We are starting to make a collaborative robot arm with six axes, for small workshops that work without a fence. The first arm goes to a customer who lays plastic grids on curved forms with a filament extruder.

1. Reach: 850 mm from the base axis to the tool face, with the tool pointing down.
2. Payload: 5 kg anywhere in that reach, its centre of mass on the tool axis and up to 40 mm in front of the tool face.
3. Every axis turns 360° either way, at 180°/s.
4. It returns to a taught point within ±0.05 mm.
5. It works beside people under ISO 10218-1, and measures 50 N and 10 N m at the tool.
6. If power fails at standstill, it holds its load and the tool settles by 30 mm at most. Two people can still push it off somebody.
7. IP54, indoors, with no regreasing.
8. At most 24 kg with its 6 m cable and the extruder.
9. It stands upright on a plate 200 mm square: four M8 bolts on a 132 mm circle, and two 8 mm pins on that circle, midway between bolts. The cable may cross the edge.
10. Tool face to ISO 9409-1-50-4-M6, with an M8 eight-pin socket beside it.
11. Our control box gives 48 V through one cable: 5 A steady, 12 A for one second.
12. A joint's electronics can be changed with the arm on its table.
13. The extruder has two M3 threads 24 mm apart, a 6 mm filament hose and five 5 mm cables from a rack behind the arm. One set of fittings is needed.
14. 4,000 arms a year, at no more than 7,000 euros each to build, without control box and extruder.

The designer's answer:

## What full stretch asks of each joint

The worst case is the arm level, with the wrist turned so that both its offsets count. The payload's centre then lies 425 + 392.2 + √(99.7² + 139.6²) = 989 mm from the shoulder axis, which makes 5 × 9.81 × 0.989 = 49 N m. The arm's own parts add about 61 N m, on estimated link masses.

| Axis | To hold | Gear, average / peak | Motor × 101 × 0.8 |
|---|---|---|---|
| Base | none when upright | 108 / 150 N m | 113 N m |
| Shoulder | about 110 N m | 108 / 150 | 113 |
| Elbow | about 48 N m | 108 / 150 | 113 |
| Wrist 1 | about 10 N m | 11 / 28 | 20 |
| Wrist 2 | about 7 N m | 11 / 28 | 20 |
| Wrist 3 | near none | 11 / 28 | 20 |

At 180°/s the motors turn 30 × 101 = 3,030 rpm.

## Two joint sizes, hung from one side

| Choice | Taken | Rejected, and why |
|---|---|---|
| Joint sizes | two, three joints of each | A third size would suit the elbow's 48 N m, but needs its own casting die, lid mould and board |
| Joint mounting | one-sided, in a T-shaped housing | A fork needs a second bearing and two aligned arms |
| Gear | strain wave, 101 to 1 | A planetary gear with 3 arcmin of play moves the tool 0.8 mm at 917 mm |
| Upper tube | 85 mm across, 3 mm wall | At 60 mm and the same wall, the section is a third as stiff |
| Wires | through hollow shafts | Slip rings add six wearing parts, and the travel is limited anyway |

The cost aim decides the first row.

The tubes' axes lie 131 mm apart, so the tubes pass with 131 − 42.5 − 37.5 = 51 mm between them. The folded arm still meets itself at about 160° of elbow.

The upper tube is sized for stiffness. Even where its wall is bored to 2.2 mm, the 200 N m at which a brake slips bends it with only 17 MPa. Over its 238 mm length, the payload alone lowers the tool by about 0.15 mm.

## Inside a joint

The gear unit brings its own crossed roller output bearing. The motor shaft runs in two ball bearings, one fixed by a snap ring and one free under a wave washer. A tube that turns with the output passes through the shaft and keeps the wires off it.

Two absolute magnetic rings face one board, one turned by the motor and one by the output. At 19 bits a count is 12 µrad, or 0.011 mm at 917 mm.

## A brake that holds, but gives way

A sprung catch stops a four-armed star on the motor shaft. A solenoid pushes it clear while there is power. A disc brake strong enough to hold directly would need a much stronger magnet.

The star is squeezed between two friction facings. In the base and the shoulder they slip at 2 × 0.35 × 165 N × 0.017 m × 101 = 198 N m, and in a small joint at 28 N m. The elbow has only 48 N m to hold, so a softer spring of 83 N lets it slip at 100 N m. That holds the arm and lets people push it away.

The star can turn 90° before it is caught, so each output can sink by 0.89°. Shoulder, elbow and wrist 1 together lower the tool face by up to 0.0156 × (958 + 533 + 141) = 25 mm.

## Seams that carry torque and hide their screws

Large seams are V-flanges in a split ring, closed by two M5 screws at 4 N m. These pull about 4 kN each, and the 15° flanks turn that into some 29 kN of face pressure. Friction of 0.15 at 39 mm then holds about 170 N m, and at the forearm's smaller seam, at 28 mm, about 120 N m. Six teeth take over beyond that, as the brakes of base and shoulder slip only at 198 N m.

Wrist seams are 7.5 mm wide instead of 14 mm. A spigot sits in a collar with six M3 screws, and a 3 mm key sets the angle and backs up their friction. Rubber rings cover all ten seams. Where a seam turns, their lip runs on a PTFE ring.

## Feeling the tool

The tool flange hangs on a web with three spokes, 8 mm wide and 5 mm thick, with strain gauges. At 10 N m the most loaded spoke takes about 2 × 10,000 / (3 × 24.2) = 275 N. That gives 275 × 9.2 / 33.3 = 76 MPa at its root. A push of 50 N along the axis gives only 17 × 9.2 / 33.3 = 5 MPa, so the resolution has to be tested. Stops close after 0.07 mm, at an estimated 16 N m.

## Pieces, materials and processes

| Pieces | Material | Process, and what it asks |
|---|---|---|
| Housings, 24,000 a year | A380 | Die casting; barrel wall of about 3 mm, drafted rooms open to lid and port, bearing seats machined |
| Foot | A356 | Gravity die casting, turned outside |
| Elbow counterpart | A356 | Gravity die casting round a sand core, as the hollow bends through 90° |
| Tubes, flares, spigot | 6061-T6 | Turned; bonded and clocked by dowels |
| Output flanges, clamp halves, sensor body, tool flange | 7075-T6 | Turned and milled |
| Rotor shafts, catches | 42CrMo4 | Turned, hardened, ground |
| Brake stars | 42CrMo4 | Blanked, hardened |
| Brake and encoder hubs | 11SMnPb30 | Turned |
| Lids | PP | Injection moulded; drafted 2° or 4.5°, with brass sleeves under the screws |
| Wear rings | PTFE | Turned from tube |
| Extruder bracket | 6061-T6 | Sawn from angle, milled |
| Extruder shroud | ABS | Printed, as one is needed |

Milling the housings from solid would turn most of each block into chips 24,000 times a year, so the dies serve the cost aim.

Gears, frameless motors, bearings, seals, solenoids, encoder rings, sockets and fasteners are bought.

## Wires inside, filament outside

A 48 V pair and an RS-485 pair run from board to board. Each is tied behind both plugs. The shortest free length is 165 mm, and has to take one turn either way, which needs a life test.

The wrist's wire tube has a 10 mm bore, too small for the hose and five cables. These run outside in a sleeve, tied to the upper arm and sliding through an eye on the forearm.

## Assembly and service

Each joint is built and set on the bench. The elbow's is marked there, as in the shoulder's place its softer clutch would slip at 100 N m and let the stretched arm, with its 110 N m, sink. Clutch and rotor go onto the shaft while both its ends are open. The joints are then joined from the foot upward, with the wires fed through before each seam closes.

For service the lid comes off, the encoder hub unscrews with its ring, and the lid's standoffs come out. With its plugs and cable ties undone, the board is then free. A new board may need another shim under the encoder hub, and the joint is zeroed again afterwards.

## Check against the brief

1. Reach: met. With the tool down, its axis reaches 917 mm along the arm, against 850 mm.
2. Payload: to be tested. With the tool face at 850 mm the shoulder needs at most 5 × 9.81 × 0.89 + 61 = 105 of the gear's 108 N m, on estimated masses; at full stretch it needs about 110. The gear's rating at 2,000 rpm is only 67 N m, so constant work at full stretch costs life; how much has to be worked out for the customer's moves. The bearing's tilting capacity must also be confirmed.
3. Travel: missed at the elbow, with ±155°, and at the shoulder, with ±100°. The folded arm meets itself at about 160°. The hanging upper arm comes within 138 − 42.5 = 95.5 mm of the base axis, and strikes the mounting plate. The control stops both axes short of contact: at 100° the elbow joint is still 162.5 − 425 × sin 10° − 60 = 29 mm above the table. It stops them sooner where forearm, wrist or tool would strike. The buyer must be asked whether that travel will do, as full turns would take a wider and heavier arm, on a post instead of a table. The other four axes are laid out for ±360°. Before wrist 1 turns right round, the control has wrist 2 swing the tool face away from the forearm, even with no tool on. It would otherwise come within 126.3 − 99.6 = 27 mm of the axis of a tube with a radius of 37.5 mm. Speed: to be tested. Peak torque at full speed in one large joint needs 150 × 3.14 / 0.8 = 589 W, and the box gives 576 W.
4. Repeatability: to be tested.
5. Safety and force sensing: to be tested. The flange's O-ring bridges the spokes and may add hysteresis; if so, it needs a softer seal. The safety functions' performance level has to be worked out, as has the force on a hand caught in the 51 mm between the tubes or the 29 mm above the table. The extruder's nozzle, at 210 °C, stands 132 − 126 = 6 mm out of its shroud and needs a guard, which isn't in the model yet.
6. Power loss: missed, with 25 mm by geometry, plus the catch's rise. The shoulder's clutch also slips as it ends that fall, by up to 110 × 0.0156 / (198 − 110) = 0.0195 rad, or 19 mm. The elbow's slips by 48 × 0.0156 / (100 − 48) = 0.0144 rad, or 8 mm, and wrist 1's by 10 × 0.0156 / (28 − 10) = 0.0087 rad, or 1 mm. Together that is 25 + 19 + 8 + 1 = 53 mm, which breaks the limit of 30 mm. Each brake needs a second catch with its own solenoid, which stops the star midway between the first one's stops and halves all four, to 53 / 2 = 27 mm. Its room among the board's plugs and wires, its boss in the casting and its supply have to be worked out, and the fall then tested. The model doesn't have this catch yet, which holds up the release. Lifting the stretched arm at wrist 1 takes (198 + 110) / 0.817 = 377 N, a hard push for two, and more when it is folded. The elbow alone takes (100 + 48) / 0.392 = 378 N there; with the shoulder's clutch spring it would take (198 + 48) / 0.392 = 628 N. The push at a folded shoulder has to be tried by two people.
7. IP54 and grease life: to be tested; the extruder itself is open.
8. Mass: 21.1 kg estimated, against 24 kg; to be weighed with the 6 m cable, which the model leaves out.
9. Foot: met. It is 149 mm across, its bolts and pins lie on 2 × 66 = 132 mm, and its socket ends 91 mm from the axis, where the plate has 100 mm.
10. Tool face and socket: met, with four M6 threads on 50 mm, a 31.5 mm recess, a 6 mm pin hole and an M8 eight-pin socket.
11. Supply: to be tested. One cable carries about 200 W in normal use, but the peak in item 3 exceeds what the box gives. The control holds all joints and the tool socket together to 12 A, and to 5 A after a second, which slows the hardest moves. How far these fall short of 180°/s must be worked out and put to the buyer.
12. Electronics: met, with a check of the encoder's shim and zeroing afterwards.
13. Extruder: mounting met, with screws 48 − 24 = 24 mm apart, the sleeve's life to be tested. Whole turns of several axes at once bend the sleeve too tightly for long life, which stays open: its loops must be led anew, or the buyer asked whether the control may bar such turns with the extruder on.
14. Cost: not costed; quotes have to be set against the 7,000 euros before release. Two joint sizes, cast housings and moulded lids serve it.

One more weak spot is the wrist key. If it took 28 N m alone, it would press on the cast collar with 862 N. The round pin meets the slot's flat side only along a line 1.9 mm long, where the casting would yield. The screws' friction has to help: at 0.9 N m they pull about 1.5 kN each, which gives 6 × 1,500 × 0.15 × 0.0325 = 44 N m. A slip test has to confirm it.

design.py (build123d, millimetres) builds the pieces and their assembly, and ends with product, the parts list, where each made piece names the folder of its shop programs. Its other words: bodies: what moves as one, the first standing still; joins: how the copies of a body hold; joints: a tree, each at 0 in the pose drawn; stops: copies that meet at the end of a range; couples: gears, screws, belts and cables; followers: pushed along until they touch; springs: their two ends; order: each copy with the way it comes from, and how far; show: about six seconds of the product at work; stands: false if it is held, hung or bolted down; mounted: what a wall, door or bench holds; carries: the load of its use; yearly: how many are made in a year; spec: the ratings, loads, sizes and flows of such a product; drives: what moves each axis; tools: tool points with their payload; harnesses: wires and cables with their ends, holds and runs, cut to length. Part 1 of 3:

FILE: design.py
"""Six-axis collaborative arm, 850 mm reach and 5 kg payload, carrying a filament extruder."""
import math
from functools import cache
from types import SimpleNamespace as Sizes

from build123d import *


# ---------------------------------------------------------------- axes
SHOULDER_HEIGHT = 162.5
UPPER_ARM = 425
LOWER_ARM = 392.2
WRIST_OFFSET = 133.3  # axis 5 beside axis 1
WRIST_DROP = 99.7  # axis 4 to axis 6
TOOL_REACH = 99.6  # axis 5 to the tool face
ELBOW_STEP = 131  # upper tube to lower tube
POSE = {"base": -4, "shoulder": 10, "elbow": 91, "wrist 1": 1, "wrist 2": -27, "wrist 3": 18}  # from the upright zero pose
TRAVEL, SPEED, RATIO = 360, 180, 101  # the joints' own travel; the control stops the shoulder at 100 and the elbow at 155 either way from upright, or sooner

# ---------------------------------------------------------------- fits and fasteners
SLIP = 0.02  # off a shaft's radius, where it slides in or is bonded
TIGHT = 0.02  # on a shaft's radius, where it is pressed in
BEARING_FIT = 0.005  # on the radius: k5 on the shaft, M6 in the housing, G6 where the ring slides
SPIGOT_PLAY, BOND_GAP, SEAL_FIT = 0.05, 0.15, 0.1  # on the radius
# Cap screws are of class 12.9. They, the seam, lid and stop screws, standoffs, solenoids and encoder hubs go in with medium threadlocker.
# Clamp screws are tightened to 4 N m only, with both gaps equal; seam screws to 0.9 N m, lid screws to 0.4 N m, stop screws and encoder hubs to 1.1 N m.
LEAD = 0.4  # lead-in chamfers
DRAFT = 1.5
DOWEL = 8  # length
KEY = Sizes(d=3, length=6, seat=2.97)  # the radial dowel that clocks a wrist seam or a tube's end
GEAR_THREAD, POST_THREAD, CLAMP_THREAD = 10.5, 6, 9.5  # depths
PITCH = {3: 0.5, 4: 0.7, 5: 0.8, 6: 1, 8: 1}  # M8 is fine
CLEAR = {3: 3.4, 4: 4.5, 5: 5.5, 6: 6.6}
CAP_HEAD = {3: (5.5, 2.5), 4: (7, 3), 5: (8.5, 4), 6: (10, 5)}  # ISO 4762: head and key

# ---------------------------------------------------------------- joint modules
# A module's origin is where barrel and side port cross: +z toward the lid, +x out of the port. Names that end in _r are radii.
LARGE = Sizes(
    name="Large", r=58, end=-63.5, neck=60.5, band=14, band_t=2.4, band_seat=1.8, blend=(32, 2), rim=(12, 27, 62),
    lid_r=58.6, lid_draft=2, bead=3, lid_top=62, lid_tilt=6, lid_round=13, lid_wall=2, lid_screw=12, lid_grip=5, posts={45: 18, 135: 8, 225: 8, 315: 18},
    # gear, size 25, with its crossed roller bearing
    size=25, rated=67, peak=150, gear_r=55, pitch_r=31.6, roller_r=44.5, roller=3.5, seat=-21, seal_plate=3, hat=3, ring_end=-52, output=-61, output_web=8.2, cam=10,
    gear_m=4, gear_screws=12, gear_screw=40, gear_bolt_r=51, output_m=5, output_screws=16, output_screw=10, output_bolt_r=28.5, pilot_r=21,
    # motor and shaft
    stator_r=42.5, gap_r=31.5, rotor_bore_r=25.5, stack=13, stack_top=-1, winding=5.5, stator_rim=2.2, torque=1.4, amps=8.4,
    bearing="6805", shaft_r=12.5, bearing_r=18.5, bearing_w=7, shaft_bore_r=10.5, cam_r=14, press=0.03, land_r=15, front_seal=(16, 4), rear_seal=(18.5, 4), tube_r=9.5, tube_wall=2,
    snap=1.5, snap_r=(16.8, 19.1), stem_r=8.5, tube_bearing=(13, 5),
    # casting
    web=6, web_t=3.5, pocket_r=50, rib=6, window=(13, -8, 30), lead_angle=90, dowels=(165, 285), catch_boss=7, port_notch=(14, 13),
    # brake, encoders and board
    clutch=3, clutch_free=6, clutch_force=165, shim_r=21, arm=(6.2, 2.5, 8), hub_r=15, groove_r=14.3, clip=1.5, pin_r=36, catch_r=34.3, pin_angle=270, board=32, head="iC-MU150", pole=1.5, ring_r=(9.9, 17.25))
SMALL = Sizes(
    name="Small", r=38, end=-46, neck=46.2, band=7.5, band_t=1.8, band_seat=1.4, blend=(22, 6), rim=(8.5, 18, 43),
    lid_r=39.2, lid_draft=4.5, bead=4, lid_top=51, lid_tilt=3, lid_round=13, lid_wall=1.8, lid_screw=6, lid_grip=1.8, posts={60: 12, 180: 12, 300: 12},
    # gear, size 14, with its crossed roller bearing
    size=14, rated=7.8, peak=28, gear_r=35, pitch_r=17.8, roller_r=27, roller=2.5, seat=-14, seal_plate=2.5, hat=2, ring_end=-36, output=-44, output_web=6.2, cam=6.5,
    gear_m=3, gear_screws=9, gear_screw=30, gear_bolt_r=32, output_m=3, output_screws=12, output_screw=10, output_bolt_r=20, pilot_r=15,
    # motor and shaft
    stator_r=25, gap_r=17.5, rotor_bore_r=13, stack=8, stack_top=-0.5, winding=4, stator_rim=1.6, torque=0.25, amps=1.5,
    bearing="6803", shaft_r=8.5, bearing_r=13, bearing_w=5, shaft_bore_r=7, cam_r=9.5, press=0.02, land_r=11, front_seal=(11.5, 3), rear_seal=(14, 4), tube_r=6.5, tube_wall=1.5,
    snap=1.2, snap_r=(11.65, 13.4), stem_r=6, tube_bearing=(9, 4),
    # casting
    web=4.5, web_t=3, pocket_r=31, rib=5, window=(9, -6, 22), lead_angle=120, dowels=(140, 260), catch_boss=4.7, port_notch=(12, 9),
    # brake, encoders and board
    clutch=2.8, clutch_free=5.5, clutch_force=30, shim_r=15, arm=(6, 4, 4), hub_r=11, groove_r=10.5, clip=1.2, pin_r=22, catch_r=22, pin_angle=240, board=28, head="iC-MU", pole=1.28, ring_r=(7.5, 15))
# Plugs on the drive boards, (x, y, turn): power and bus through the axis, power and bus through the port, motor, brake
LARGE.plugs = {"J1": (43, 16.5, 90), "J2": (43, -16.5, 90), "J3": (28, 5, 90), "J4": (30, -7, 90), "J5": (-9, 33, 0), "J6": (-19, -33, 90)}
SMALL.plugs = {"J1": (24.5, -15, 60), "J2": (-22, 11, 60), "J3": (21, 13, 120), "J4": (19.5, -4.5, 76), "J5": (1, 24.5, 0), "J6": (-23.5, -10, 110)}
LARGE.tie_posts, SMALL.tie_posts = ((45, -1), (315, 1)), ((300, 1), (180, -1))  # the lid standoffs that hold power and bus, and the way round to their plugs
POST_IN, BOARD_IN, ROOM_IN, GASKET_IN = 8, 4, 3.3, 2.6  # inward from the barrel's skin
POST_W, PLATE_T, SPACER, BOARD_T = 6.6, 2, 6, 1.6
NOTCH_W, NOTCH_DEPTH = 12, 8  # wire ways in plate and board
BOARD_DOWEL, PLATE_DOWEL = 16, 3.2  # two dowels locate plate and board on the casting's faced posts
BOARD_HOLE, BOARD_SLOT, BOARD_SCREW = 3.1, (4.2, 3.15), 3.3  # the board has a drilled hole for one dowel and a slot for the other
TIE_HOLE, TIE_POST, TIE_ANGLES = 2.8, 9.5, (115, -115)  # cable ties pass holes in the sensor board, and go round posts on the drive boards
TIE_SHANK, TIE_PAD = 2.6, 4.4  # those posts are soldered into plated holes
PRELOAD, WAVE = 1.2, 0.4
# Slip clutch: the star runs between two dry facings (friction 0.35) under a soft wave spring. Its shim is chosen on the bench,
# so that base and shoulder slip at 200 N m, the elbow at 100 N m and a small joint at 28 N m
STAR_T, FACING, FACING_W, PRESSURE_T, SHIM, HUB_FLAT = 1.5, 0.5, 4, 1, 0.5, 0.9
ELBOW_FORCE = 83  # of the elbow's softer clutch spring, so that two people can push the forearm away
# Caught at full speed, the large star springs under its own 0.19 J with 1 kN and 1200 MPa; it yields at 1500.
CATCH = Sizes(r=3, length=11, hollow_r=1.75, hollow=6.5, room=0.3, vent=2)  # slides in the casting and stops the star
STAR_CLEAR, STAR_CORNER = 0.5, 0.8  # its tips pass the solenoid's pin
# Both encoders are absolute: a master track of 32 pole pairs and a nonius track of 31 inside it, read to 19 bits.
# The motor's ring faces the board from below and the output's from above
# Each gap is set to 0.4 at assembly. The motor's ring slides on its skirt, and is bonded while a gauge on the board's standoffs holds it.
# The output's ring sits on a hub that screws onto the wire tube, down to a shim of 0.1 to 0.9 that is chosen by the head's measured height.
ENCODER = Sizes(pairs=32, tracks=3.6, head=0.9, gap=0.4, t=1.8, slide=0.4, skirt=3, shim=0.5)
HUB = Sizes(wall=1, flange=6, t=1.5, pitch=0.5, thread=4.5, engaged=3, mouth=2, pin=2, pin_out=3.5)  # two holes take a pin spanner
AIR_GAP = 0.6
# The solenoid pulls in on 48 V for 50 ms, against the catch spring's 0.42 N, and is then held on a fifth of that by pulses, against 0.81 N.
SOLENOID = Sizes(r=5.5, length=18, thread=8, pitch=0.75, pin_r=1, stroke=3, ohms=72)
GASKET_T, SQUEEZE, LID_GAP = 3, 0.7, 1  # a square cord of 30 Shore A in the lid's rebate
SEAL_WASHER, SEAL_LIP = 1, 0.2  # under the lid screws' heads
LID_SLEEVE = Sizes(r=2.25, bore_r=1.6, boss_r=3.9)  # takes the screw's force from washer to standoff, past the plastic
BEAD_OUT, BEAD_R, WELL_R, WELL_BLEND = 2, 1, 3.6, 0.8
LID_RIB = Sizes(angle=180, r=2.4, proud=0.9, top=37, run_out=5)  # on a wrist's lid, from the bead up to the far screw
LID_FIELD = Sizes(start=141, arc=25, proud=0.8, top=31)  # raised, beside the rib
# Flat rings seal with a lip on each edge, which presses on the shoulder or the wear ring beside it.
BAND_GAP, BAND_SQUEEZE, BAND_LIP, WEAR_T, WEAR_SEAT = 0.3, 0.25, 0.6, 0.6, 4
WEAR_KEY = Sizes(count=3, w=4, h=1, play=0.1, slot=2.5)  # keys on a wear ring's skirt, each between two slots, keep it from turning
STRETCH = 0.4  # on the radius; flat rings stand as moulded, so much smaller than their seats

# ---------------------------------------------------------------- seams
# Clamped seams: two toothed V-flanges in a split ring, under the flat ring
WIDE = Sizes(r=LARGE.r, rim_r=42.5, neck_r=38.5, bore_r=35.5, screw_r=50)
NARROW = Sizes(r=48, rim_r=33, neck_r=28.5, bore_r=23, screw_r=39.5)
LIP, FLANK, CLAMP_W, CLAMP_GAP, CLAMP_SEAT, CLAMP_NOTCH, CLAMP_SCREW = 3, 15, 13, 3, 10, 9, 20
TEETH, TOOTH_W, TOOTH_H, SLOT_H = 6, 12, 1.2, 1.5
TOOTH_PLAY = 0.06  # on each flank: the teeth clock a seam, and back up the friction of its clamped faces
HALF = LARGE.band / 2
# Screwed seams: a keyed spigot in a collar, with radial screws under the flat ring. The collar's nose reaches on into the next barrel
COLLAR = Sizes(bore_r=32.5, r=SMALL.r - SMALL.band_seat, seat=7.2, nose_r=34.7, length=9.5, sink=1, screws=6, at=3.6, cone_r=3.15, head_r=2.75, sunk=0.05, screw=10, room_r=32.1,
               key=6.8, key_r=34.4, slot=4.6)
LONG_NECK = WRIST_OFFSET - (LARGE.neck + LARGE.band - LARGE.end - ELBOW_STEP) + SMALL.end - SMALL.band

# ---------------------------------------------------------------- links
FOOT = Sizes(r=74.5, rim=20, neck=77, blends=(30, 40), top=SHOULDER_HEIGHT + LARGE.end - LARGE.band, bolt_r=66, hole=8.5, pin=8, pin_depth=10, room_r=(54, 50), roof=6, socket=16, socket_z=12, spot=1.5,
             cover_r=57, cover_t=1.5, recess=2, tie_y=34)
SCALLOP = Sizes(floor=26, r=7.75, spread=60, reach=42)  # round each bolt, for its ISO 7092 washer, and opening to both sides
UPPER = Sizes(r=42.5, wall=3, flare=19, seam=WIDE)
LOWER = Sizes(r=37.5, wall=3, flare=17, seam=NARROW)
BOND, BORED_WALL, KEYED_WALL, SPIGOT_IN = 18, 2.2, 1.2, 2.3  # the tubes' ends are bonded into bored seats, and clocked by one keyway
UPPER.length = UPPER_ARM - 2 * (LARGE.neck + LARGE.band + UPPER.flare)
BEND = Sizes(high=ELBOW_STEP + LARGE.end - LARGE.band, out=63, wall=4.5, face=7)
LOWER.length = LOWER_ARM - BEND.out - LARGE.band - LOWER.flare - SMALL.neck - SMALL.band
UPPER.seats, LOWER.seats = (BOND + 1, BOND + 1), (BOND + 1, BOND + SPIGOT_IN)
# Tool face to ISO 9409-1-50-4-M6
FACE = Sizes(r=31.5, proud=6.5, bolt_r=25, recess_r=15.75, recess=6.2, pin=6, thread=8, insert=8, mouth=8.8, hub_thread=8.1, thick=18, groove=(-12, -9.4), groove_r=30.2)
SENSOR = Sizes(r=37.5, back=-TOOL_REACH - SMALL.end + SMALL.band, room_r=29, floor=-24, hub_r=15, bolt_r=10, dowel=4, dowel_seat=3.97, dowel_slot=4.6, dowel_r=10.5, spokes=(20, 140, 260), posts=(60, 180, 300), post_r=24.5, post=5,
               spoke_w=8, slot=3, leaf_r=(24.2, 25.8), leaf=22, flat=34.5, flat_z=(-39, -27), socket_z=-33, socket=8, board_r=28.4, board_flat=17, gauge_r=18,
               plugs={"J1": (4.5, -23.5, 270), "J2": (0, 23.5, 270), "J3": (10, 0, 90)})  # power, bus and tool
SENSOR.ties = [(-14, -18, 135), (-14, 18, 225)]  # power and bus: x, y and the way on to the axis
# Overload stops: the web lies between a land on the tool flange and the heads of three bushes. They close at 16 N m or 1500 N,
# and keep the spokes under 300 MPa in a crash of 90 N m
STOP = Sizes(gap=0.07, land_r=28, angles=(90, 210, 330), at_r=24, hole=5.5, r=2.5, bore_r=1.6, head_r=4, head=1.2, screw=12, thread=6.5)
GAUGE = (5, 4.6, 0.2)  # a foil at a spoke's root, with a full bridge for each way that it bends
TOOL_PINS = {"AI2": "white", "AI3": "brown", "DI1": "green", "DI0": "yellow", "+24V": "grey", "DO1": "pink", "DO0": "blue", "GND": "red"}  # M8, 8 pins

# ---------------------------------------------------------------- extruder
TOOL_TURN = -10
BRACKET = Sizes(back=-27, front=33, half=26, leg=56, t=6, pin_depth=2.2, screw=(-5, 10.5), fixings=(24, 48), step=(2, 1))
BRACKET.recess, BRACKET.back_screw = 3, (22, 50)  # for the centring ring, and for the shroud's second post
FILAMENT, NOZZLE_TIP = (46, 14), 132
NOSE = Sizes(r=3.8, foot=-2, top=-5)  # of the hose's fitting; the coil's closed turns grip it
HOSE_BOW = [(*FILAMENT, NOSE.top), (*FILAMENT, -33), (68, -6, -61), (21, -48, -45), (10, -66, -19), (32, -90, -18)]  # poles of the curve of the hose, from there into the sleeve
HOSE = Bezier(*HOSE_BOW)
COIL = Sizes(r=4, wire=0.5, pitch=4, turns=26, closed=3, closed_pitch=0.8)  # keeps that hose from kinking
WHEEL = Sizes(at=(51, 4, 18), r=12, w=4)
SHROUD = [(-8, 2, 82, -31, 30), (30, 6, 83, -30, 30), (62, 13, 80, -26, 30), (95, 21, 72, -15, 29), (126, 34, 60, -3, 28)]  # z, back, front, right, left
SHROUD_WALL, SHROUD_SPLAY, SHROUD_PLAY, SHROUD_RIB = 2.2, 4, 0.4, 1.8
SNOUT = Sizes(at=Pos(17, -41, 4) * Rot(-30, 0, 0), r=8, length=28, grip=6)  # takes the sleeve
SNOUT.slit, SNOUT.tongue, SNOUT.tongue_w, SNOUT.lip = 8, 7, 9, 1.5  # its cables are laid in from the side, and it is tied to a tongue
PIPE_CLAMP = Sizes(w=12, t=3.5, ear=11, gap=4, ear_t=3, screw=6, saddle=7, skew=-17)
UPPER.clamp, LOWER.clamp = (216, 163, 60), (168, 22, 150)  # along the link, turn of the ears, and on to the saddle or the eye's boss
EYE = Sizes(r=22, bar=4, out=50, stalk_r=3, boss_r=5, boss=6, m=6, stud=7)  # screws into the forearm's clamp; the sleeve slides through it

ALONG_X = Rot(0, 90, 0)
FLIP = Rot(180, 0, 0)
BASE = (Align.CENTER, Align.CENTER, Align.MIN)
CUT = Mode.SUBTRACT

for j in (LARGE, SMALL):  # sizes that follow from those above
    j.post_r, j.board_r, j.plate = j.r - POST_IN, j.r - BOARD_IN, j.board - SPACER - PLATE_T
    j.floor, j.boss_top = j.web + j.web_t, j.web + j.bearing_w + 1.8
    j.stack_low, j.coil_r = j.stack_top - j.stack, j.stator_r - j.stator_rim
    j.gasket_r = j.r - GASKET_IN + GASKET_T
    j.cam_low = j.output + j.output_web + 1.5
    j.shaft_end = j.output - PRELOAD - j.front_seal[1]
    j.mouth, j.wear_r, j.boss_low = j.end + WEAR_T, j.gear_r + 1, j.web - j.snap - 1.3
    j.catch_top, j.star_r, j.clutch_r = j.plate - SOLENOID.stroke, j.pin_r - SOLENOID.pin_r - STAR_CLEAR, j.hub_r + FACING_W
    j.star = j.catch_top + 0.7
    j.pressure = j.star - FACING - PRESSURE_T
    j.shim = j.pressure - j.clutch - SHIM
    j.track_r = ENCODER.pairs * j.pole / math.pi - ENCODER.tracks / 2
    j.ring_back, j.ring_top = j.board - ENCODER.head - ENCODER.gap - ENCODER.t, j.board + BOARD_T + ENCODER.head + ENCODER.gap + ENCODER.t
    j.hub_top, j.bearing_top, j.crown = j.ring_back - ENCODER.slide, j.ring_back - 0.5, j.ring_top + HUB.t
    j.stem, j.stem_top = j.bearing_top - j.tube_bearing[1], j.crown - HUB.mouth - ENCODER.shim
    j.hub_thread = j.stem_top - HUB.engaged, j.crown - HUB.mouth
    j.seats = {a: j.board + BOARD_T + h + j.lid_grip for a, h in j.posts.items()}
LARGE.tip, SMALL.tip = LARGE.end - HALF - TOOTH_H, SMALL.end - SMALL.band - COLLAR.sink


# ---------------------------------------------------------------- features
def tan(degrees):
    return math.tan(math.radians(degrees))


def polar(r, degrees, z=0):
    return r * math.cos(math.radians(degrees)), r * math.sin(math.radians(degrees)), z


def spaced(count, half_step=True):
    return [(k + 0.5 * half_step) * 360 / count for k in range(count)]


def frame(origin, x, z):
    return Location(Plane(origin, x_dir=x, z_dir=z))


def turned(outer, inner=(), mode=Mode.ADD, at=Location()):
    """Revolves an outline of (r, z). Both chains run upward; a third number is the radius of the arc that leads to its point."""
    points = [*outer, *reversed(inner)]
    with BuildSketch(Plane(at * Plane.XZ.location)) as section:
        with BuildLine():
            for a, b in zip(points, points[1:] + points[:1]):
                RadiusArc(a[:2], b[:2], b[2]) if len(b) > 2 else Line(a[:2], b)
        make_face()
    revolve(section.sketch, Axis(at), mode=mode)


def ring(inner_r, outer_r, low, high, mode=Mode.ADD, at=Location()):
    turned([(outer_r, low), (outer_r, high)], [(inner_r, low), (inner_r, high)], mode, at)


def block(xs, ys, zs, mode=Mode.ADD):
    with Locations((xs[0], ys[0], zs[0])):
        Box(xs[1] - xs[0], ys[1] - ys[0], zs[1] - zs[0], align=Align.MIN, mode=mode)


def holes(places, d, depth):
    """Plain holes, down the -z of each place."""
    with Locations(*places):
        Cylinder(d / 2, depth, align=(Align.CENTER, Align.CENTER, Align.MAX), mode=CUT)


def drilled(m, depth):
    """How deep the tap drill goes at its full diameter."""
    return depth + 3 * PITCH[m]


def tapped(places, m, depth):
    holes(places, m, depth)
    holes(places, m - PITCH[m], drilled(m, depth))


def drafted(at, length, width, corner, height, draft, mode=Mode.ADD):
    """A rounded pad that stands on a place and narrows with height."""
    with BuildSketch(Plane(at)) as root:
        RectangleRounded(length, width, corner)
    extrude(root.sketch, height, taper=draft, mode=mode)


@cache
def plain_ring(inner_r, outer_r, low, high):
    with BuildPart() as part:
        ring(inner_r, outer_r, low, high)
    return part.part


def radial_places(z, r):
    """Round a screwed seam, each with its z pointing outward."""
    return [Rot(0, 0, a) * Pos(r, 0, z) * ALONG_X for a in spaced(COLLAR.screws)]


def lip_at(seam, r):
    return LIP + (seam.rim_r - r) * tan(FLANK)


def slotted_flange_outline(seam, z):
    """The outside of a V-flange that stands on a face at z."""
    top = z + HALF
    return [(seam.neck_r, z), (seam.neck_r, top - lip_at(seam, seam.neck_r)), (seam.rim_r, top - LIP), (seam.rim_r, top - LEAD), (seam.rim_r - LEAD, top)]


def toothed_flange_outline(seam, z):
    """The outside of a V-flange whose face lies at z, with its teeth below."""
    return [(seam.rim_r - LEAD, z - TOOTH_H), (seam.rim_r, z - TOOTH_H + LEAD), (seam.rim_r, z + LIP), (seam.neck_r, z + lip_at(seam, seam.neck_r))]


def slots(seam, at):
    with Locations(*[at * Rot(0, 0, a) * Pos(seam.neck_r, 0, -SLOT_H) for a in spaced(TEETH, False)]):
        Box(14, TOOTH_W, SLOT_H + 1, align=BASE, mode=CUT)


def teeth(seam, z):
    with BuildSketch(Plane.XY.offset(z)) as gaps:
        Circle(seam.rim_r + 1)
        Circle(seam.bore_r - 1, mode=CUT)
        with PolarLocations(seam.neck_r, TEETH):
            Rectangle(16, TOOTH_W - 2 * TOOTH_PLAY, mode=CUT)
    extrude(gaps.sketch, -2 * TOOTH_H, mode=CUT)


def key_place(r, z, angle=0):
    """The outer end of a key dowel, with z pointing outward."""
    return Rot(0, 0, angle) * Pos(r, 0, z) * ALONG_X


def collar_holes(at):
    """Countersinks to ISO 15065, and the slot for the spigot's key."""
    with Locations(*[at * p for p in radial_places(COLLAR.at, COLLAR.r - COLLAR.sunk)]):
        with Locations((0, 0, -COLLAR.cone_r)):
            Cone(0, COLLAR.cone_r + 0.15, COLLAR.cone_r + 0.15, align=BASE, mode=CUT)
        Cylinder(CLEAR[3] / 2, 10, mode=CUT)
    with Locations(at * Pos(COLLAR.nose_r, 0, COLLAR.length)):
        Box(8, KEY.d + SLIP, 2 * COLLAR.slot, mode=CUT)


# ---------------------------------------------------------------- housings
def tee(j, neck, end):
    """The skin of a housing: barrel and neck of one diameter, with a blend that is wide on the flanks and tight in the crotch."""
    r, (flank, crotch), top, w = j.r, j.blend, j.r + 20, math.sqrt(0.5)
    lean, beyond = 1 + (crotch - flank) / r, Solid.make_cylinder(4 * r, 4 * r)
    faces = [Face.extrude(Edge.make_three_point_arc((0, r, end), (-r, 0, end), (0, -r, end)), (0, 0, top - end))]
    for up, far in ((-1, end), (1, top)):
        half = Face.extrude(Edge.make_three_point_arc((0, r, 0), (0, 0, up * r), (0, -r, 0)), (neck, 0, 0))
        faces += (half & Plane((flank, 0, 0), z_dir=(1, 0, -up * lean)) * beyond).faces()
        half = Face.extrude(Edge.make_three_point_arc((0, r, 0), (r, 0, 0), (0, -r, 0)), (0, 0, far))
        faces += (half & Plane((0, 0, up * flank), z_dir=(-lean, 0, up)) * beyond).faces()
        for side in (-r, r):
            net = [[(c + a, y, up * c), (c, y, up * c), (c, y, up * (c + a))] for y, c, a in ((side, 0, flank), (side, r, crotch), (0, r, crotch))]
            faces.append(Face.make_bezier_surface(net, [[1, w, 1], [w, 0.5, w], [1, w, 1]]))
    for side in (-r, r):
        arcs = [Edge.make_tangent_arc((flank, side, 0), (-1, 0, 0), (0, side, z)) for z in (-flank, flank)]
        faces.append(Face(Wire([*arcs, Edge.make_line((0, side, -flank), (0, side, flank))])))
    for mouth in (Plane((0, 0, end), (0, 1, 0), (0, 0, 1)), Plane((0, 0, top), (0, 1, 0), (0, 0, 1)), Plane.YZ.offset(neck)):
        faces.append(Face(Wire([Edge.make_circle(r, mouth, a, a + 180) for a in (0, 180)])))
    return Solid(Shell(faces)).fix()


def rim_points(j, lift):
    return [(side * (j.r + 3), z + lift) for side, z in zip((-1, 0, 1), j.rim)]


def above_rim(j, lift=0):
    """All that lies above the lid's rim, which rises in an arc toward the port."""
    far, middle, near = rim_points(j, lift)
    with BuildPart() as part:
        with BuildSketch(Plane.XZ):
            with BuildLine():
                ThreePointArc(far, middle, near)
                Polyline(near, (near[0], 2 * j.r + 20), (far[0], 2 * j.r + 20), far)
            make_face()
        extrude(amount=j.r + 5, both=True)
    return part.part


def rear_room(j, stock=0):
    """What is open from the lid's side: the board's room, and the pockets between the ribs that carry the gear's screws. stock: on the posts, as cast"""
    room_r, top, above = j.r - ROOM_IN, j.r + 10, above_rim(j)
    widths = dict.fromkeys(j.posts, POST_W) | dict.fromkeys(j.dowels, POST_W - 1)
    with BuildPart() as posts:
        for a, width in widths.items():
            drafted(Rot(0, 0, a) * Pos(j.post_r + 4, 0, j.floor), 13.4, width, width / 2 - 0.2, j.plate + stock - j.floor, DRAFT)
        turned([(0, j.floor - 2), (j.r - 2.55, j.floor - 2), (j.r - 2.9, j.plate - 1.5), (j.board_r - 1.4, j.plate + 1), (0, j.plate + 1)], mode=Mode.INTERSECT)
    with BuildPart() as guide:  # the catch's boss, tied to the bearing's by a rib
        high, rib = j.catch_top - j.floor, j.catch_r - j.bearing_r
        with Locations(polar(j.catch_r, j.pin_angle, j.floor)):
            Cone(j.catch_boss + high * tan(2), j.catch_boss, high, align=BASE)
        drafted(Rot(0, 0, j.pin_angle) * Pos(j.catch_r - rib / 2, 0, j.floor), rib, 5, 1, j.boss_top - j.floor, 3)
    with BuildPart() as room:
        turned([(0, j.boss_top), (j.bearing_r + 3.2, j.boss_top), (j.bearing_r + 3.5, j.floor + 1), (j.bearing_r + 4.5, j.floor), (room_r, j.floor),
                (room_r + (top - j.floor) * tan(1.1), top), (0, top)])
        with BuildSketch(Plane(Pos(0, 0, j.floor) * FLIP)) as pockets:
            Circle(room_r - 0.2)
            Circle(j.stator_r + 2.2, mode=CUT)
            with PolarLocations(j.pocket_r, j.gear_screws, 180 / j.gear_screws):
                Rectangle(20, j.rib, mode=CUT)
            for a, width in widths.items():
                with Locations(Rot(0, 0, -a) * Pos(j.post_r, 0)):
                    Rectangle(20, width + 0.1, mode=CUT)
            fillet(pockets.vertices(), 1.6)
        extrude(amount=j.floor - j.seat - 3, taper=DRAFT)
        reach = j.pocket_r - j.coil_r + 4
        drafted(Rot(0, 0, j.lead_angle) * Pos(j.pocket_r - reach / 2 + 1, 0, j.floor) * FLIP, reach, j.window[0] - 1, 1.5, j.floor - j.stack_top - 0.5, 3)
        add(above)
        add(posts.part, mode=CUT)
        add(guide.part, mode=CUT)
    return room.part


def port_room(j, neck):
    """What is open from the side port: the neck's hollow, and a window for the wires"""
    mouth_r, mouth, taper = (WIDE.bore_r - 0.2, neck + HALF + 1, 1.5) if j is LARGE else (COLLAR.room_r, neck + COLLAR.length + 1, 0.9)
    with BuildPart() as room:
        turned([(0, 10), (mouth_r - taper, 10), (mouth_r, mouth), (0, mouth)], at=ALONG_X)
        if j is LARGE:
            with BuildSketch(Plane.YZ.offset(neck + 1)):
                for a in (-74, 106):
                    SlotArc(Edge.make_circle(49.2, Plane.XY, a, a + 148), 12.2)
            extrude(amount=-36, taper=DRAFT)
        ring(0, j.r - 0.8, -2 * j.r, 2 * j.r, CUT, Rot(0, 0, 180))
        width, low, high = j.window
        drafted(Pos(j.r + 1, 0, (low + high) / 2) * Rot(0, -90, 0), high - low, width, 3, j.r + 1 - j.pocket_r, 3)
    return room.part


def gear_bore(j):
    """Seats of wear ring, gear and stator"""
    step = j.mouth + WEAR_SEAT + 0.3
    return [(j.wear_r + LEAD, j.mouth), (j.wear_r, j.mouth + LEAD), (j.wear_r, step), (j.gear_r, step + 1), (j.gear_r, j.seat), (j.stator_r + LEAD, j.seat), (j.stator_r, j.seat + LEAD),
            (j.stator_r, j.stack_top)]


def coil_room(j):
    """As cast, round the bearing's boss"""
    boss_r = j.bearing_r + 2.5
    return [(j.coil_r + 0.9, j.stack_top), (j.coil_r + 0.65, j.web), (boss_r + 1, j.web), (boss_r, j.boss_low)]


def bearing_bore(j):
    """The fixed bearing's seat, bored in one setting with the gear's: a shoulder behind it and a snap ring in front"""
    seat_r, top = j.bearing_r - BEARING_FIT, j.web + j.bearing_w
    return [(seat_r + LEAD, j.boss_low), (seat_r, j.boss_low + LEAD), (seat_r, top), (j.front_seal[0], top), (j.front_seal[0], j.boss_top)]


def snap_groove(j):
    return j.snap_r[1], j.web - j.snap, j.web + 0.1


def collar_outline(z):
    c, top = COLLAR, z + COLLAR.length
    return ([(c.r, z), (c.r, z + c.seat), (c.nose_r, z + c.seat), (c.nose_r, top)],
            [(c.bore_r, z - c.sink), (c.bore_r, top - LEAD), (c.bore_r + LEAD, top)])


def gear_bolts(j, z):
    return [Pos(polar(j.gear_bolt_r, a, z)) for a in spaced(j.gear_screws)]


def output_bolts(j, z):
    return [Pos(polar(j.output_bolt_r, a, z)) for a in spaced(j.output_screws)]


def post_places(j, z):
    return [Rot(0, 0, a) * Pos(j.post_r, 0, z) for a in j.posts]


def dowel_places(j, z):
    return [Rot(0, 0, a) * Pos(j.post_r, 0, z) for a in j.dowels]


def dowel_depth():
    return BOARD_DOWEL - PLATE_T - SPACER - BOARD_T - LEAD


def catch_place(j):
    return Pos(polar(j.catch_r, j.pin_angle, j.catch_top))


def mouth_chamfer(j):
    return [(j.r - LEAD, j.mouth), (j.r + LEAD, j.mouth + 2 * LEAD)]


def wear_keys(j, play, depth, mode):
    k = WEAR_KEY
    with BuildSketch(Plane.XY.offset(j.mouth)) as keys:
        with PolarLocations(j.wear_r + k.h - play - k.w / 2, k.count, 180 / k.count):
            RectangleRounded(k.w, k.w - play, k.slot / 2)
        Circle(j.gear_r, mode=CUT)
    extrude(keys.sketch, depth, mode=mode)


def housing(j, neck):
    skin, rooms = tee(j, neck, j.mouth), (rear_room(j), port_room(j, neck))
    with BuildPart() as part:
        add(skin)
        if j is LARGE:
            turned([(0, neck), *slotted_flange_outline(WIDE, neck), (0, neck + HALF)], at=ALONG_X)
            ring(0, WIDE.bore_r, neck, neck + HALF + 1, CUT, ALONG_X)
            slots(WIDE, ALONG_X * Pos(0, 0, neck + HALF))
        else:
            outer, inner = collar_outline(neck)
            turned([(0, neck), *outer, (0, outer[-1][1])], at=ALONG_X)
            turned([(0, inner[0][1]), *inner, (0, inner[-1][1])], mode=CUT, at=ALONG_X)
            collar_holes(ALONG_X * Pos(0, 0, neck))
        for room in rooms:
            add(room, mode=CUT)
        turned([(0, j.mouth), *gear_bore(j), *coil_room(j), *bearing_bore(j), (0, j.boss_top)], mode=CUT)
        turned([*mouth_chamfer(j), (j.r + LEAD, j.mouth)], mode=CUT)
        ring(0, *snap_groove(j), CUT)
        wear_keys(j, 0, WEAR_SEAT + 0.2, CUT)
        holes([catch_place(j)], 2 * CATCH.r, CATCH.length + CATCH.room)
        holes([catch_place(j)], CATCH.vent, j.catch_top - j.web + 1)
        holes(dowel_places(j, j.plate), KEY.seat, dowel_depth())
        tapped([p * FLIP for p in gear_bolts(j, j.seat)], j.gear_m, GEAR_THREAD)
        tapped(post_places(j, j.plate), 3, POST_THREAD)
    return part.part


def make_large_housing():
    return housing(LARGE, LARGE.neck)


def make_small_housing():
    return housing(SMALL, SMALL.neck)


def make_long_housing():
    return housing(SMALL, LONG_NECK)


# ---------------------------------------------------------------- lids and rings
def lid_r(j, z):
    return j.lid_r - z * tan(j.lid_draft)


def dome(j, inset=0):
    """The lid's skin, or what lies inset within it."""
    top = j.lid_top + 20
    with BuildPart() as part:
        Cone(lid_r(j, 0) - inset, lid_r(j, top) - inset, top, align=BASE)
        split(bisect_by=Plane(Pos(0, 0, j.lid_top - inset) * Rot(0, -j.lid_tilt, 0)), keep=Keep.BOTTOM)
        fillet(part.faces().filter_by(GeomType.PLANE).sort_by(Axis.Z)[-1].edges(), j.lid_round - inset)
    return part.part


def wells(j, grow, mode):
    """A notch for each screw's head, open to the side."""
    for a, seat in j.seats.items():
        r = WELL_R + grow
        with BuildSketch(Plane(Rot(0, 0, a) * Pos(j.post_r + 8, 0, j.lid_top + 8) * FLIP)) as notch:
            depth = j.lid_top + 8 - seat + grow
            SlotCenterToCenter(16, 2 * (r + depth * tan(1)))
        extrude(notch.sketch, depth, taper=1, mode=mode)


def dimples(j):
    """A round hollow for each screw's head, in the shoulder of the dome."""
    with Locations(*[polar(j.post_r, a, seat) for a, seat in j.seats.items()]):
        Cone(WELL_R - 0.2, WELL_R - 0.2 + j.lid_round * tan(3), j.lid_round, align=BASE)


def rib_and_field(j):
    rib, field = LID_RIB, LID_FIELD
    with BuildPart() as part:
        for z, sunk in ((0, 0), (rib.top, 0), (rib.top + rib.run_out, rib.r)):
            with BuildSketch(Plane.XY.offset(z)), Locations(polar(lid_r(j, z) + rib.proud - rib.r - sunk, rib.angle)):
                Circle(rib.r)
        loft(ruled=True)
        with BuildSketch(Plane(Rot(0, 0, field.start) * Plane.XZ.location)):
            Polygon((j.r - 4, 0), (lid_r(j, 0) + field.proud, 0), (lid_r(j, field.top) + field.proud, field.top), (j.r - 4, field.top + 2), align=None)
        revolve(axis=Axis.Z, revolution_arc=field.arc)
    return part.part


def lid_outside(j):
    skin, over_bead = dome(j), above_rim(j, LID_GAP + j.bead)
    with BuildPart() as notch:
        if j is SMALL:
            dimples(j)
        else:
            wells(j, 0, Mode.ADD)
    with BuildPart() as part:
        Cone(j.r + BEAD_OUT, j.r + BEAD_OUT - 1, j.r + 20, align=BASE)
        add(over_bead, mode=CUT)
        fillet(part.faces().filter_by(GeomType.CYLINDER).edges(), BEAD_R)
        add(skin)
        add(notch.part, mode=CUT)
        rims = [e for e in part.edges() if max(shape.distance_to(e @ 0.5) for shape in (skin.shell(), notch.part)) < 0.01]
        fillet([e for e in rims if e.bounding_box().size.Z > 0.01], WELL_BLEND)
        if j is SMALL:
            add(rib_and_field(j))
    return part.part


def lid_inside(j):
    hollow, over_gasket = dome(j, j.lid_wall), above_rim(j, GASKET_T - SQUEEZE)
    with BuildPart() as part:
        Cylinder(j.gasket_r + 0.1, j.r + 20, align=BASE)
        add(over_gasket, mode=CUT)
        add(hollow)
        wells(j, j.lid_wall, CUT)
        if j.lid_grip > j.lid_wall:
            with Locations(*[polar(j.post_r, a, seat - j.lid_grip) for a, seat in j.seats.items()]):
                Cone(LID_SLEEVE.boss_r, LID_SLEEVE.boss_r + 0.1, j.lid_grip - 1, align=BASE, mode=CUT)
    return part.part


def lid_pins(j):
    with BuildPart() as part:
        with Locations(*[polar(j.post_r, a, seat - j.lid_grip) for a, seat in j.seats.items()]):
            Cylinder(LID_SLEEVE.r - 2 * TIGHT, j.lid_grip, align=BASE)
    return part.part


def lid(j):
    outside, inside, pins, above = lid_outside(j), lid_inside(j), lid_pins(j), above_rim(j, LID_GAP)
    with BuildPart() as part:
        add(outside)
        add(above, mode=Mode.INTERSECT)
        add(inside, mode=CUT)
        add(pins, mode=CUT)
    return part.part


def gasket(j):
    over, clear = above_rim(j), above_rim(j, GASKET_T)
    with BuildPart() as part:
        ring(j.r - GASKET_IN, j.gasket_r, 0, j.r + 15)
        add(over, mode=Mode.INTERSECT)
        add(clear, mode=CUT)
    return part.part


def flat_ring_outline(r, j):
    bore_r, low, high = r - j.band_seat - STRETCH, -BAND_SQUEEZE, j.band + BAND_SQUEEZE
    return ([(bore_r + BAND_LIP, low), (bore_r + j.band_t, BAND_GAP), (bore_r + j.band_t, j.band - BAND_GAP), (bore_r + BAND_LIP, high)], [(bore_r, low), (bore_r, high)])


def flat_ring(r, j):
    return round_piece(flat_ring_outline(r, j))


def wear_ring_outline(j):
    """Pressed into the barrel's mouth until its flange covers the end face. The flat ring's lip runs on that flange, whose rim shows as a bright line."""
    r, grip, top = j.r - LEAD, j.wear_r + 2 * TIGHT, j.mouth + WEAR_SEAT
    return [(r, j.end), (r, j.mouth), (grip, j.mouth), (grip, top)], [(j.gear_r, j.end), (j.gear_r, top)]


def wear_ring(j):
    k = WEAR_KEY
    with BuildPart() as part:
        turned(*wear_ring_outline(j))
        with Locations((0, 0, j.mouth)), PolarLocations(j.wear_r, k.count, 180 / k.count):
            Box(2 * k.w, k.w - k.play + 2 * k.slot, WEAR_SEAT, align=BASE, mode=CUT)
        wear_keys(j, k.play, WEAR_SEAT, Mode.ADD)
    return part.part


def round_piece(outline):
    with BuildPart() as part:
        turned(*outline)
    return part.part


def make_large_lid():
    return lid(LARGE)


def make_small_lid():
    return lid(SMALL)


def make_large_gasket():
    return gasket(LARGE)


def make_small_gasket():
    return gasket(SMALL)


def make_wide_flat_ring():
    return flat_ring(WIDE.r, LARGE)


def make_narrow_flat_ring():
    return flat_ring(NARROW.r, LARGE)


def make_wrist_flat_ring():
    return flat_ring(SMALL.r, SMALL)


def make_large_wear_ring():
    return wear_ring(LARGE)


def make_small_wear_ring():
    return wear_ring(SMALL)


# ---------------------------------------------------------------- the made parts of a joint
def bore(r, low, high):
    return [(r + LEAD, low), (r, low + LEAD), (r, high - LEAD), (r + LEAD, high)]


def output_flange_outline(j):
    top, pilot, seal_r, spring = j.output + j.bearing_w, j.pilot_r - SLIP, j.front_seal[0], j.output - PRELOAD
    if j is LARGE:
        outer = [*toothed_flange_outline(WIDE, j.end - HALF), (WIDE.neck_r, j.output)]
    else:
        outer = [(COLLAR.bore_r - SLIP - LEAD, j.tip), (COLLAR.bore_r - SLIP, j.tip + LEAD), (COLLAR.bore_r - SLIP, j.output)]
    inner = [(j.tube_r, j.tip), (j.tube_r, j.shaft_end - 0.9), (j.tube_r + LEAD, j.shaft_end - 0.5), (seal_r - 1, j.shaft_end - 0.5), (seal_r - 1, j.shaft_end), (seal_r, j.shaft_end),
             (seal_r, spring), (j.bearing_r + BEARING_FIT, spring), (j.bearing_r + BEARING_FIT, top - LEAD), (j.bearing_r + LEAD, top)]
    return [*outer, (pilot, j.output), (pilot, top - LEAD), (pilot - LEAD, top)], inner


def head_trough(j):
    """Inner radius, outer radius and floor of the trough for the output screws' heads."""
    return j.output_bolt_r - 5, WIDE.bore_r if j is LARGE else j.output_bolt_r + 4.5, j.output - 4


def output_flange(j):
    inner_r, outer_r, floor = head_trough(j)
    with BuildPart() as part:
        turned(*output_flange_outline(j))
        ring(inner_r, outer_r, j.tip - 1, floor, CUT)
        holes(output_bolts(j, j.output), CLEAR[j.output_m], 5)
        if j is LARGE:
            teeth(WIDE, j.end - HALF)
        else:
            holes(radial_places(j.end - j.band + COLLAR.at, COLLAR.bore_r), 3, 10)
            holes([key_place(COLLAR.key_r, j.end - j.band + COLLAR.key)], KEY.seat, KEY.length)
    return part.part


def rotor_shaft_outline(j):
    r, seat, front, top = j.shaft_r + BEARING_FIT, j.cam_r + j.press, j.output + j.bearing_w, j.stem - 0.8
    cam_top, hub = j.cam_low + j.cam, j.stack_low - 4
    outer = [(r - LEAD, j.shaft_end), (r, j.shaft_end + 0.8), (r, front), (seat - 0.3, front), (seat, front + 0.6), (seat, cam_top), (j.land_r - LEAD, cam_top), (j.land_r, cam_top + 1),
             (j.land_r, hub), (seat, hub), (seat, j.web - 0.6), (j.cam_r - 0.3, j.web), (r, j.web), (r, top - 0.8), (r - LEAD, top)]
    return outer, [(j.shaft_bore_r, j.shaft_end), (j.shaft_bore_r, top)]


def rotor_hub_outline(j):
    low, top, r = j.stack_low - 4, j.stack_top + 2, j.rotor_bore_r - 2 * SLIP  # it swells as it is pressed on, before the rotor is bonded
    return [(r + 1.5, low), (r + 1.5, low + 2), (r, low + 2), (r, top - LEAD), (r - LEAD, top)], bore(j.cam_r, low, top)


def seal_plate_outline(j):
    (seal_r, seal_w), r, face = j.rear_seal, j.gear_r - 3 * SLIP, j.seat - j.seal_plate
    low = j.seat - seal_w - 1
    return ([(seal_r + 2, low), (seal_r + 2, face), (r, face), (r, j.seat - 0.6), (r - 0.6, j.seat)],
            [(j.land_r + 1, low), (j.land_r + 1, low + 1), (seal_r, low + 1), (seal_r, j.seat - LEAD), (seal_r + LEAD, j.seat)])


def seal_plate(j):
    with BuildPart() as part:
        turned(*seal_plate_outline(j))
        holes(gear_bolts(j, j.seat), CLEAR[j.gear_m], j.seal_plate)
    return part.part


def brake_hub_outline(j):
    """Clamps the fixed bearing's inner ring, carries the clutch under its flange, and holds the wire tube's bearing in its mouth."""
    low, groove, flange, floor = j.web + j.bearing_w, j.shim - j.clip, j.star + STAR_T + FACING, j.stem - 0.4
    r, foot, neck, bore_r, seat_r = j.hub_r - 0.05, j.shaft_r + 1.4, j.hub_r - SLIP, j.shaft_r + BEARING_FIT - j.press, j.tube_bearing[0] + BEARING_FIT
    return ([(foot, low), (foot, low + 0.5), (r, low + 0.5), (r, groove), (j.groove_r, groove), (j.groove_r, j.shim + 0.1), (r, j.shim + 0.1), (r, flange),
             (j.clutch_r, flange), (j.clutch_r, flange + 1.8), (neck, flange + 1.8), (neck, j.hub_top - 0.3), (neck - 0.3, j.hub_top)],
            [(bore_r + LEAD, low), (bore_r, low + LEAD), (bore_r, floor), (seat_r, floor), (seat_r, j.hub_top - 0.3), (seat_r + 0.3, j.hub_top)])


def hub_flats(j):
    """Distance from the axis and upper end of the two flats that drive the pressure plate."""
    return j.hub_r - HUB_FLAT, j.star - 0.1


def brake_hub(j):
    flat, top = hub_flats(j)
    with BuildPart() as part:
        turned(*brake_hub_outline(j))
        for ys in ((flat, j.hub_r), (-j.hub_r, -flat)):
            block((-j.hub_r, j.hub_r), ys, (j.web, top), CUT)
    return part.part


def pressure_hole(j):
    """Its radius, and the distance of its flats from the axis."""
    return j.hub_r + 0.1, hub_flats(j)[0] + 0.15


def pressure_plate(j):
    r, flat = pressure_hole(j)
    with BuildPart() as part:
        with BuildSketch() as hole:
            Circle(r)
            Rectangle(3 * r, 2 * flat, mode=Mode.INTERSECT)
        Cylinder(j.clutch_r, PRESSURE_T, align=BASE)
        extrude(hole.sketch, PRESSURE_T, mode=CUT)
    return part.part


def catch_outline():
    """Its top lies at z = 0."""
    c, r = CATCH, CATCH.r - SLIP
    return ([(r - 0.3, -c.length), (r, 0.3 - c.length), (r, -0.3), (r - 0.3, 0)],
            [(c.hollow_r, -c.length), (c.hollow_r, c.hollow - c.length), (0, c.hollow - c.length), (0, 0)])


def make_brake_catch():
    """Its spring lifts it into the star's way."""
    return round_piece(catch_outline())

def star_outline(j):
    """A thin round ring with four slim arms, which spring evenly along their taper and flow into it in wide roots: (x, y, corner radius)."""
    r, (root, tip, blend), points = j.clutch_r, j.arm, []
    lean = math.atan2((root - tip) / 2, j.star_r - r)
    flank = tip / 2 * math.cos(lean) + j.star_r * math.sin(lean)
    turn = math.asin((flank + blend + 0.2) / (r + blend)) - lean
    u, v = ((a - b) / math.cos(turn + lean) for a, b in ((r * math.cos(lean), flank * math.sin(turn)), (flank * math.cos(turn), r * math.sin(lean))))
    between = polar(r / math.cos(math.pi / 4 - turn), 45)[:2]
    for a in spaced(4, False):
        for x, y, corner in ((u, -v, blend), (j.star_r, -tip / 2, STAR_CORNER), (j.star_r, tip / 2, STAR_CORNER), (u, v, blend), (*between, r)):
            p = Vector(x, y).rotate(Axis.Z, a)
            points.append((p.X, p.Y, corner))
    return points


def brake_star(j):
    points = star_outline(j)
    with BuildPart() as part:
        with BuildSketch() as outline:
            Polygon(*[p[:2] for p in points], align=None)
            for x, y, corner in points:
                fillet(outline.vertices().sort_by_distance((x, y, 0))[0], corner)
            Circle(j.hub_r + 0.05, mode=CUT)
        extrude(amount=STAR_T)
    return part.part


def notches(j):
    """Wire ways in the rims of plate and board: angle, radius of the round end's centre, width."""
    return [(a, j.board_r - depth + width / 2, width) for a, (width, depth) in ((0, j.port_notch), (j.lead_angle, (NOTCH_W, NOTCH_DEPTH)))]


def notched_disc(j, hole_r, ways, thickness, screw_hole, dowel_hole):
    with BuildSketch() as disc:
        Circle(j.board_r)
        Circle(hole_r, mode=CUT)
        for a, r, width in ways:
            with Locations(polar(r + 15, a)):
                SlotCenterToCenter(30, width, rotation=a, mode=CUT)
    extrude(disc.sketch, thickness)
    holes(post_places(j, thickness), screw_hole, thickness)
    holes(dowel_places(j, thickness), dowel_hole, thickness)


def plate_hole_r(j):
    return j.clutch_r + 0.7


def mounting_plate(j):
    with BuildPart() as part:
        notched_disc(j, plate_hole_r(j), notches(j), PLATE_T, CLEAR[3], PLATE_DOWEL)
        holes([Pos(polar(j.pin_r, j.pin_angle, PLATE_T))], SOLENOID.thread, PLATE_T)
    return part.part


def board_notches(j):
    return [*notches(j), (j.pin_angle, j.pin_r, 2 * SOLENOID.r + 1.5)]


def tie_holes(j):
    """Behind the port's notch, for the tie posts of power and bus."""
    _, r, width = notches(j)[0]
    return [Pos(r, 0, BOARD_T) * Pos(polar(width / 2 + 3, a)) for a in TIE_ANGLES]


def dowel_slot(j):
    """At the second dowel, with its x toward the first."""
    return dowel_places(j, 0)[1] * Rot(0, 0, -90 - (j.dowels[1] - j.dowels[0]) / 2)


def drive_board(j):
    with BuildPart() as part:
        notched_disc(j, j.ring_r[0], board_notches(j), BOARD_T, BOARD_SCREW, BOARD_HOLE)
        holes(tie_holes(j), TIE_HOLE, BOARD_T)
        with BuildSketch(Plane(dowel_slot(j))):
            SlotOverall(*BOARD_SLOT)
        extrude(amount=BOARD_T, mode=CUT)
    return part.part


def wire_tube_outline(j):
    """Turns with the output and keeps the wires off the motor shaft. Its far end runs in a bearing, and beyond that has a pilot and a fine thread for the encoder's hub."""
    r, seat, stem, way_r = j.tube_r - SLIP, j.tube_r + j.press, j.stem_r + BEARING_FIT, j.tube_r - j.tube_wall
    low, seat_end, stem_end, top = j.tip - 1.5, j.shaft_end - 1, j.bearing_top, j.stem_top
    return ([(j.tube_r + 2, low), (j.tube_r + 2, j.tip), (seat, j.tip), (seat, seat_end), (r, seat_end + 1), (r, j.stem), (stem, j.stem), (stem, stem_end - 0.3),
             (j.stem_r - SLIP / 2, stem_end), (j.stem_r - SLIP / 2, top - 0.3), (j.stem_r - 0.3, top)],
            [(way_r + 1, low), (way_r, low + 1), (way_r, top - 0.6), (way_r + 0.3, top)])


def encoder_hub_outline(j):
    low, r, rim_r = j.bearing_top + ENCODER.shim, j.stem_r + HUB.wall - SLIP, j.stem_r + HUB.flange
    return ([(r - 0.2, low), (r, low + 0.3), (r, j.ring_top), (rim_r, j.ring_top), (rim_r, j.crown - 0.3), (rim_r - 0.3, j.crown)],
            [(j.stem_r + 0.2, low), (j.stem_r, low + 0.3), (j.stem_r, j.crown)])


def spanner_holes(j):
    return [Pos(polar(j.stem_r + HUB.pin_out, a, j.crown)) for a in spaced(2)]


def encoder_hub(j):
    """It unscrews with its ring and grommet, which frees board, brake, output flange and gear. The joint is zeroed again after."""
    with BuildPart() as part:
        turned(*encoder_hub_outline(j))
        holes(spanner_holes(j), HUB.pin, HUB.t)
    return part.part


def make_large_encoder_hub():
    return encoder_hub(LARGE)


def make_small_encoder_hub():
    return encoder_hub(SMALL)


def make_large_output_flange():
    return output_flange(LARGE)


def make_small_output_flange():
    return output_flange(SMALL)


def make_large_rotor_shaft():
    return round_piece(rotor_shaft_outline(LARGE))


def make_small_rotor_shaft():
    return round_piece(rotor_shaft_outline(SMALL))


def make_large_rotor_hub():
    return round_piece(rotor_hub_outline(LARGE))


def make_small_rotor_hub():
    return round_piece(rotor_hub_outline(SMALL))


def make_large_seal_plate():
    return seal_plate(LARGE)


def make_small_seal_plate():
    return seal_plate(SMALL)


def make_large_brake_hub():
    return brake_hub(LARGE)


def make_small_brake_hub():
    return brake_hub(SMALL)


def make_large_pressure_plate():
    return pressure_plate(LARGE)


def make_small_pressure_plate():
    return pressure_plate(SMALL)


def make_large_brake_star():
    return brake_star(LARGE)


def make_small_brake_star():
    return brake_star(SMALL)


def make_large_mounting_plate():
    return mounting_plate(LARGE)


def make_small_mounting_plate():
    return mounting_plate(SMALL)


def make_large_drive_board():
    return drive_board(LARGE)


def make_small_drive_board():
    return drive_board(SMALL)


def make_large_wire_tube():
    return round_piece(wire_tube_outline(LARGE))


def make_small_wire_tube():
    return round_piece(wire_tube_outline(SMALL))


# ---------------------------------------------------------------- foot, tubes, counterpart and clamps
def foot_outline():
    """The cone is rounded into the rim, and coved into the neck."""
    lean, (round_r, cove_r) = math.degrees(math.atan2(FOOT.r - LARGE.r, FOOT.neck - FOOT.rim)), FOOT.blends
    low, high, (up, inward, _) = round_r * tan(lean / 2), cove_r * tan(lean / 2), polar(1, lean)
    return [(FOOT.r - 0.8, 0), (FOOT.r, 0.8), (FOOT.r, FOOT.rim - low), (FOOT.r - low * inward, FOOT.rim + low * up, -round_r),
            (LARGE.r + high * inward, FOOT.neck - high * up), (LARGE.r, FOOT.neck + high, cove_r), (LARGE.r, FOOT.top), *slotted_flange_outline(WIDE, FOOT.top)]


def foot_room():
    """The cast hollow"""
    (low_r, high_r), roof = FOOT.room_r, FOOT.top - FOOT.roof
    return [(low_r, -2), (high_r, roof - 4), (high_r - 4, roof)]


def scallop_corners(stock=0):
    """The far end of one wall, the point where both would meet, and the far end of the other."""
    apex = FOOT.bolt_r - (SCALLOP.r - stock) / math.sin(math.radians(SCALLOP.spread))
    x, y, _ = polar(SCALLOP.reach, SCALLOP.spread)
    return (apex + x, y), (apex, 0), (apex + x, -y)


def foot_pockets(stock=0, draft=0):
    with BuildPart() as part:
        for a in spaced(4):
            with BuildSketch(Plane(Rot(0, 0, a) * Pos(0, 0, SCALLOP.floor + stock))) as wedge:
                Polygon(*scallop_corners(stock), align=None)
                fillet(wedge.vertices().sort_by(Axis.X)[0], SCALLOP.r - stock)
            extrude(amount=FOOT.top, taper=-draft)
    return part.part


def make_foot():
    pockets, top = foot_pockets(), FOOT.top + HALF
    socket = Pos(0, FOOT.r - FOOT.spot, FOOT.socket_z) * Rot(-90, 0, 0)
    with BuildPart() as part:
        turned([(0, 0), *foot_outline(), (0, top)])
        turned([(0, -2), *foot_room(), (WIDE.bore_r, FOOT.top - FOOT.roof), (WIDE.bore_r, top), (0, top)], mode=CUT)
        add(pockets, mode=CUT)
        slots(WIDE, Pos(0, 0, top))
        holes([Pos(polar(FOOT.bolt_r, a, SCALLOP.floor)) for a in spaced(4)], FOOT.hole, SCALLOP.floor)  # M8 bolts on a 132 mm circle
        ring(0, FOOT.cover_r, 0, FOOT.recess, CUT)
        holes([Pos(x, 0, 0) * FLIP for x in (-FOOT.bolt_r, FOOT.bolt_r)], FOOT.pin, FOOT.pin_depth)  # 8 mm locating pins
        ring(0, 10.5, 0, 5, CUT, socket)
        holes([socket], FOOT.socket, 25)
    return part.part


def make_foot_cover():
    return plain_ring(0, FOOT.cover_r - 2 * BOND_GAP, 0, FOOT.cover_t)


def flare_outline(tube):
    """From the toothed face at z = 0, over the flare, to the spigot that is bonded into the tube."""
    seam, root, spigot = tube.seam, HALF + tube.flare, tube.r - BORED_WALL - SPIGOT_PLAY
    outer = [*toothed_flange_outline(seam, 0), (seam.neck_r, HALF), (seam.r, HALF), (seam.r, HALF + 2), (tube.r + 1.8, root - 4.4), (tube.r, root, 6),
             (spigot, root), (spigot, root + BOND - 1), (spigot - 0.5, root + BOND)]
    inner = [(seam.bore_r, -TOOTH_H), (seam.bore_r, HALF + 3), (spigot - 4, root - 6), (spigot - 4, root + BOND)]
    return outer, inner


def tube_key(tube, z, angle=0):
    return key_place(tube.r - KEYED_WALL - 0.1, z + BOND / 2, angle)


def flare_key(tube):
    return tube_key(tube, HALF + tube.flare)


def flare(tube):
    with BuildPart() as part:
        turned(*flare_outline(tube))
        teeth(tube.seam, 0)
        holes([flare_key(tube)], KEY.seat, KEY.length)
    return part.part


def arm_tube(tube):
    with BuildPart() as part:
        ring(tube.r - tube.wall, tube.r, 0, tube.length)
        ring(0, tube.r - BORED_WALL, 0, tube.seats[0], CUT)
        ring(0, tube.r - BORED_WALL, tube.length - tube.seats[1], tube.length, CUT)
        block((0, tube.r - KEYED_WALL), (-KEY.d / 2 - SLIP, KEY.d / 2 + SLIP), (0, tube.length), CUT)
    return part.part


def make_upper_flare():
    return flare(UPPER)


def make_lower_flare():
    return flare(LOWER)


def make_upper_tube():
    return arm_tube(UPPER)


def make_lower_tube():
    return arm_tube(LOWER)


def spigot_step():
    return COLLAR.sink + SMALL.band + SPIGOT_IN


def spigot_keys():
    """For the wrist's collar, and for the tube."""
    return [key_place(COLLAR.key_r, COLLAR.sink + COLLAR.key), tube_key(LOWER, spigot_step(), 180)]


def tube_spigot_outline():
    """It goes in until it meets the floor of the tube's seat"""
    r, step, bond = COLLAR.bore_r - SLIP, spigot_step(), LOWER.r - BORED_WALL - SPIGOT_PLAY
    top = step + BOND
    return ([(r - LEAD, 0), (r, LEAD), (r, step), (bond, step), (bond, top - 0.6), (bond - 0.3, top)],
            [(26, 0), (26, step - 1), (bond - 4, step + 5), (bond - 4, top)])


def make_tube_spigot():
    with BuildPart() as part:
        turned(*tube_spigot_outline())
        holes(radial_places(COLLAR.sink + COLLAR.at, COLLAR.bore_r), 3, 8)
        holes(spigot_keys(), KEY.seat, KEY.length)
    return part.part


def bend_skin(wall=0):
    """A quarter bend from the elbow's diameter to the lower arm's, lofted through a fan of circles."""
    sections = []
    for a in range(0, 91, 15):
        c, s, _ = polar(1, a)
        outer, inner = (Vector(BEND.out - (BEND.out + side * WIDE.r) * c, 0, BEND.high - (BEND.high + side * NARROW.r) * s) for side in (1, -1))
        across = (inner - outer).normalized()
        sections.append(Wire.make_circle((inner - outer).length / 2 - wall, Plane((outer + inner) / 2, across, across.cross(Vector(0, 1, 0)))))
    return Solid.make_loft(sections)


def bend_room():
    """The sand-cored hollow"""
    hollow = bend_skin(BEND.wall)
    with BuildPart() as part:
        add(hollow)
        block((-70, BEND.out - BEND.face), (-70, 70), (-70, BEND.high - BEND.face), Mode.INTERSECT)
    return part.part
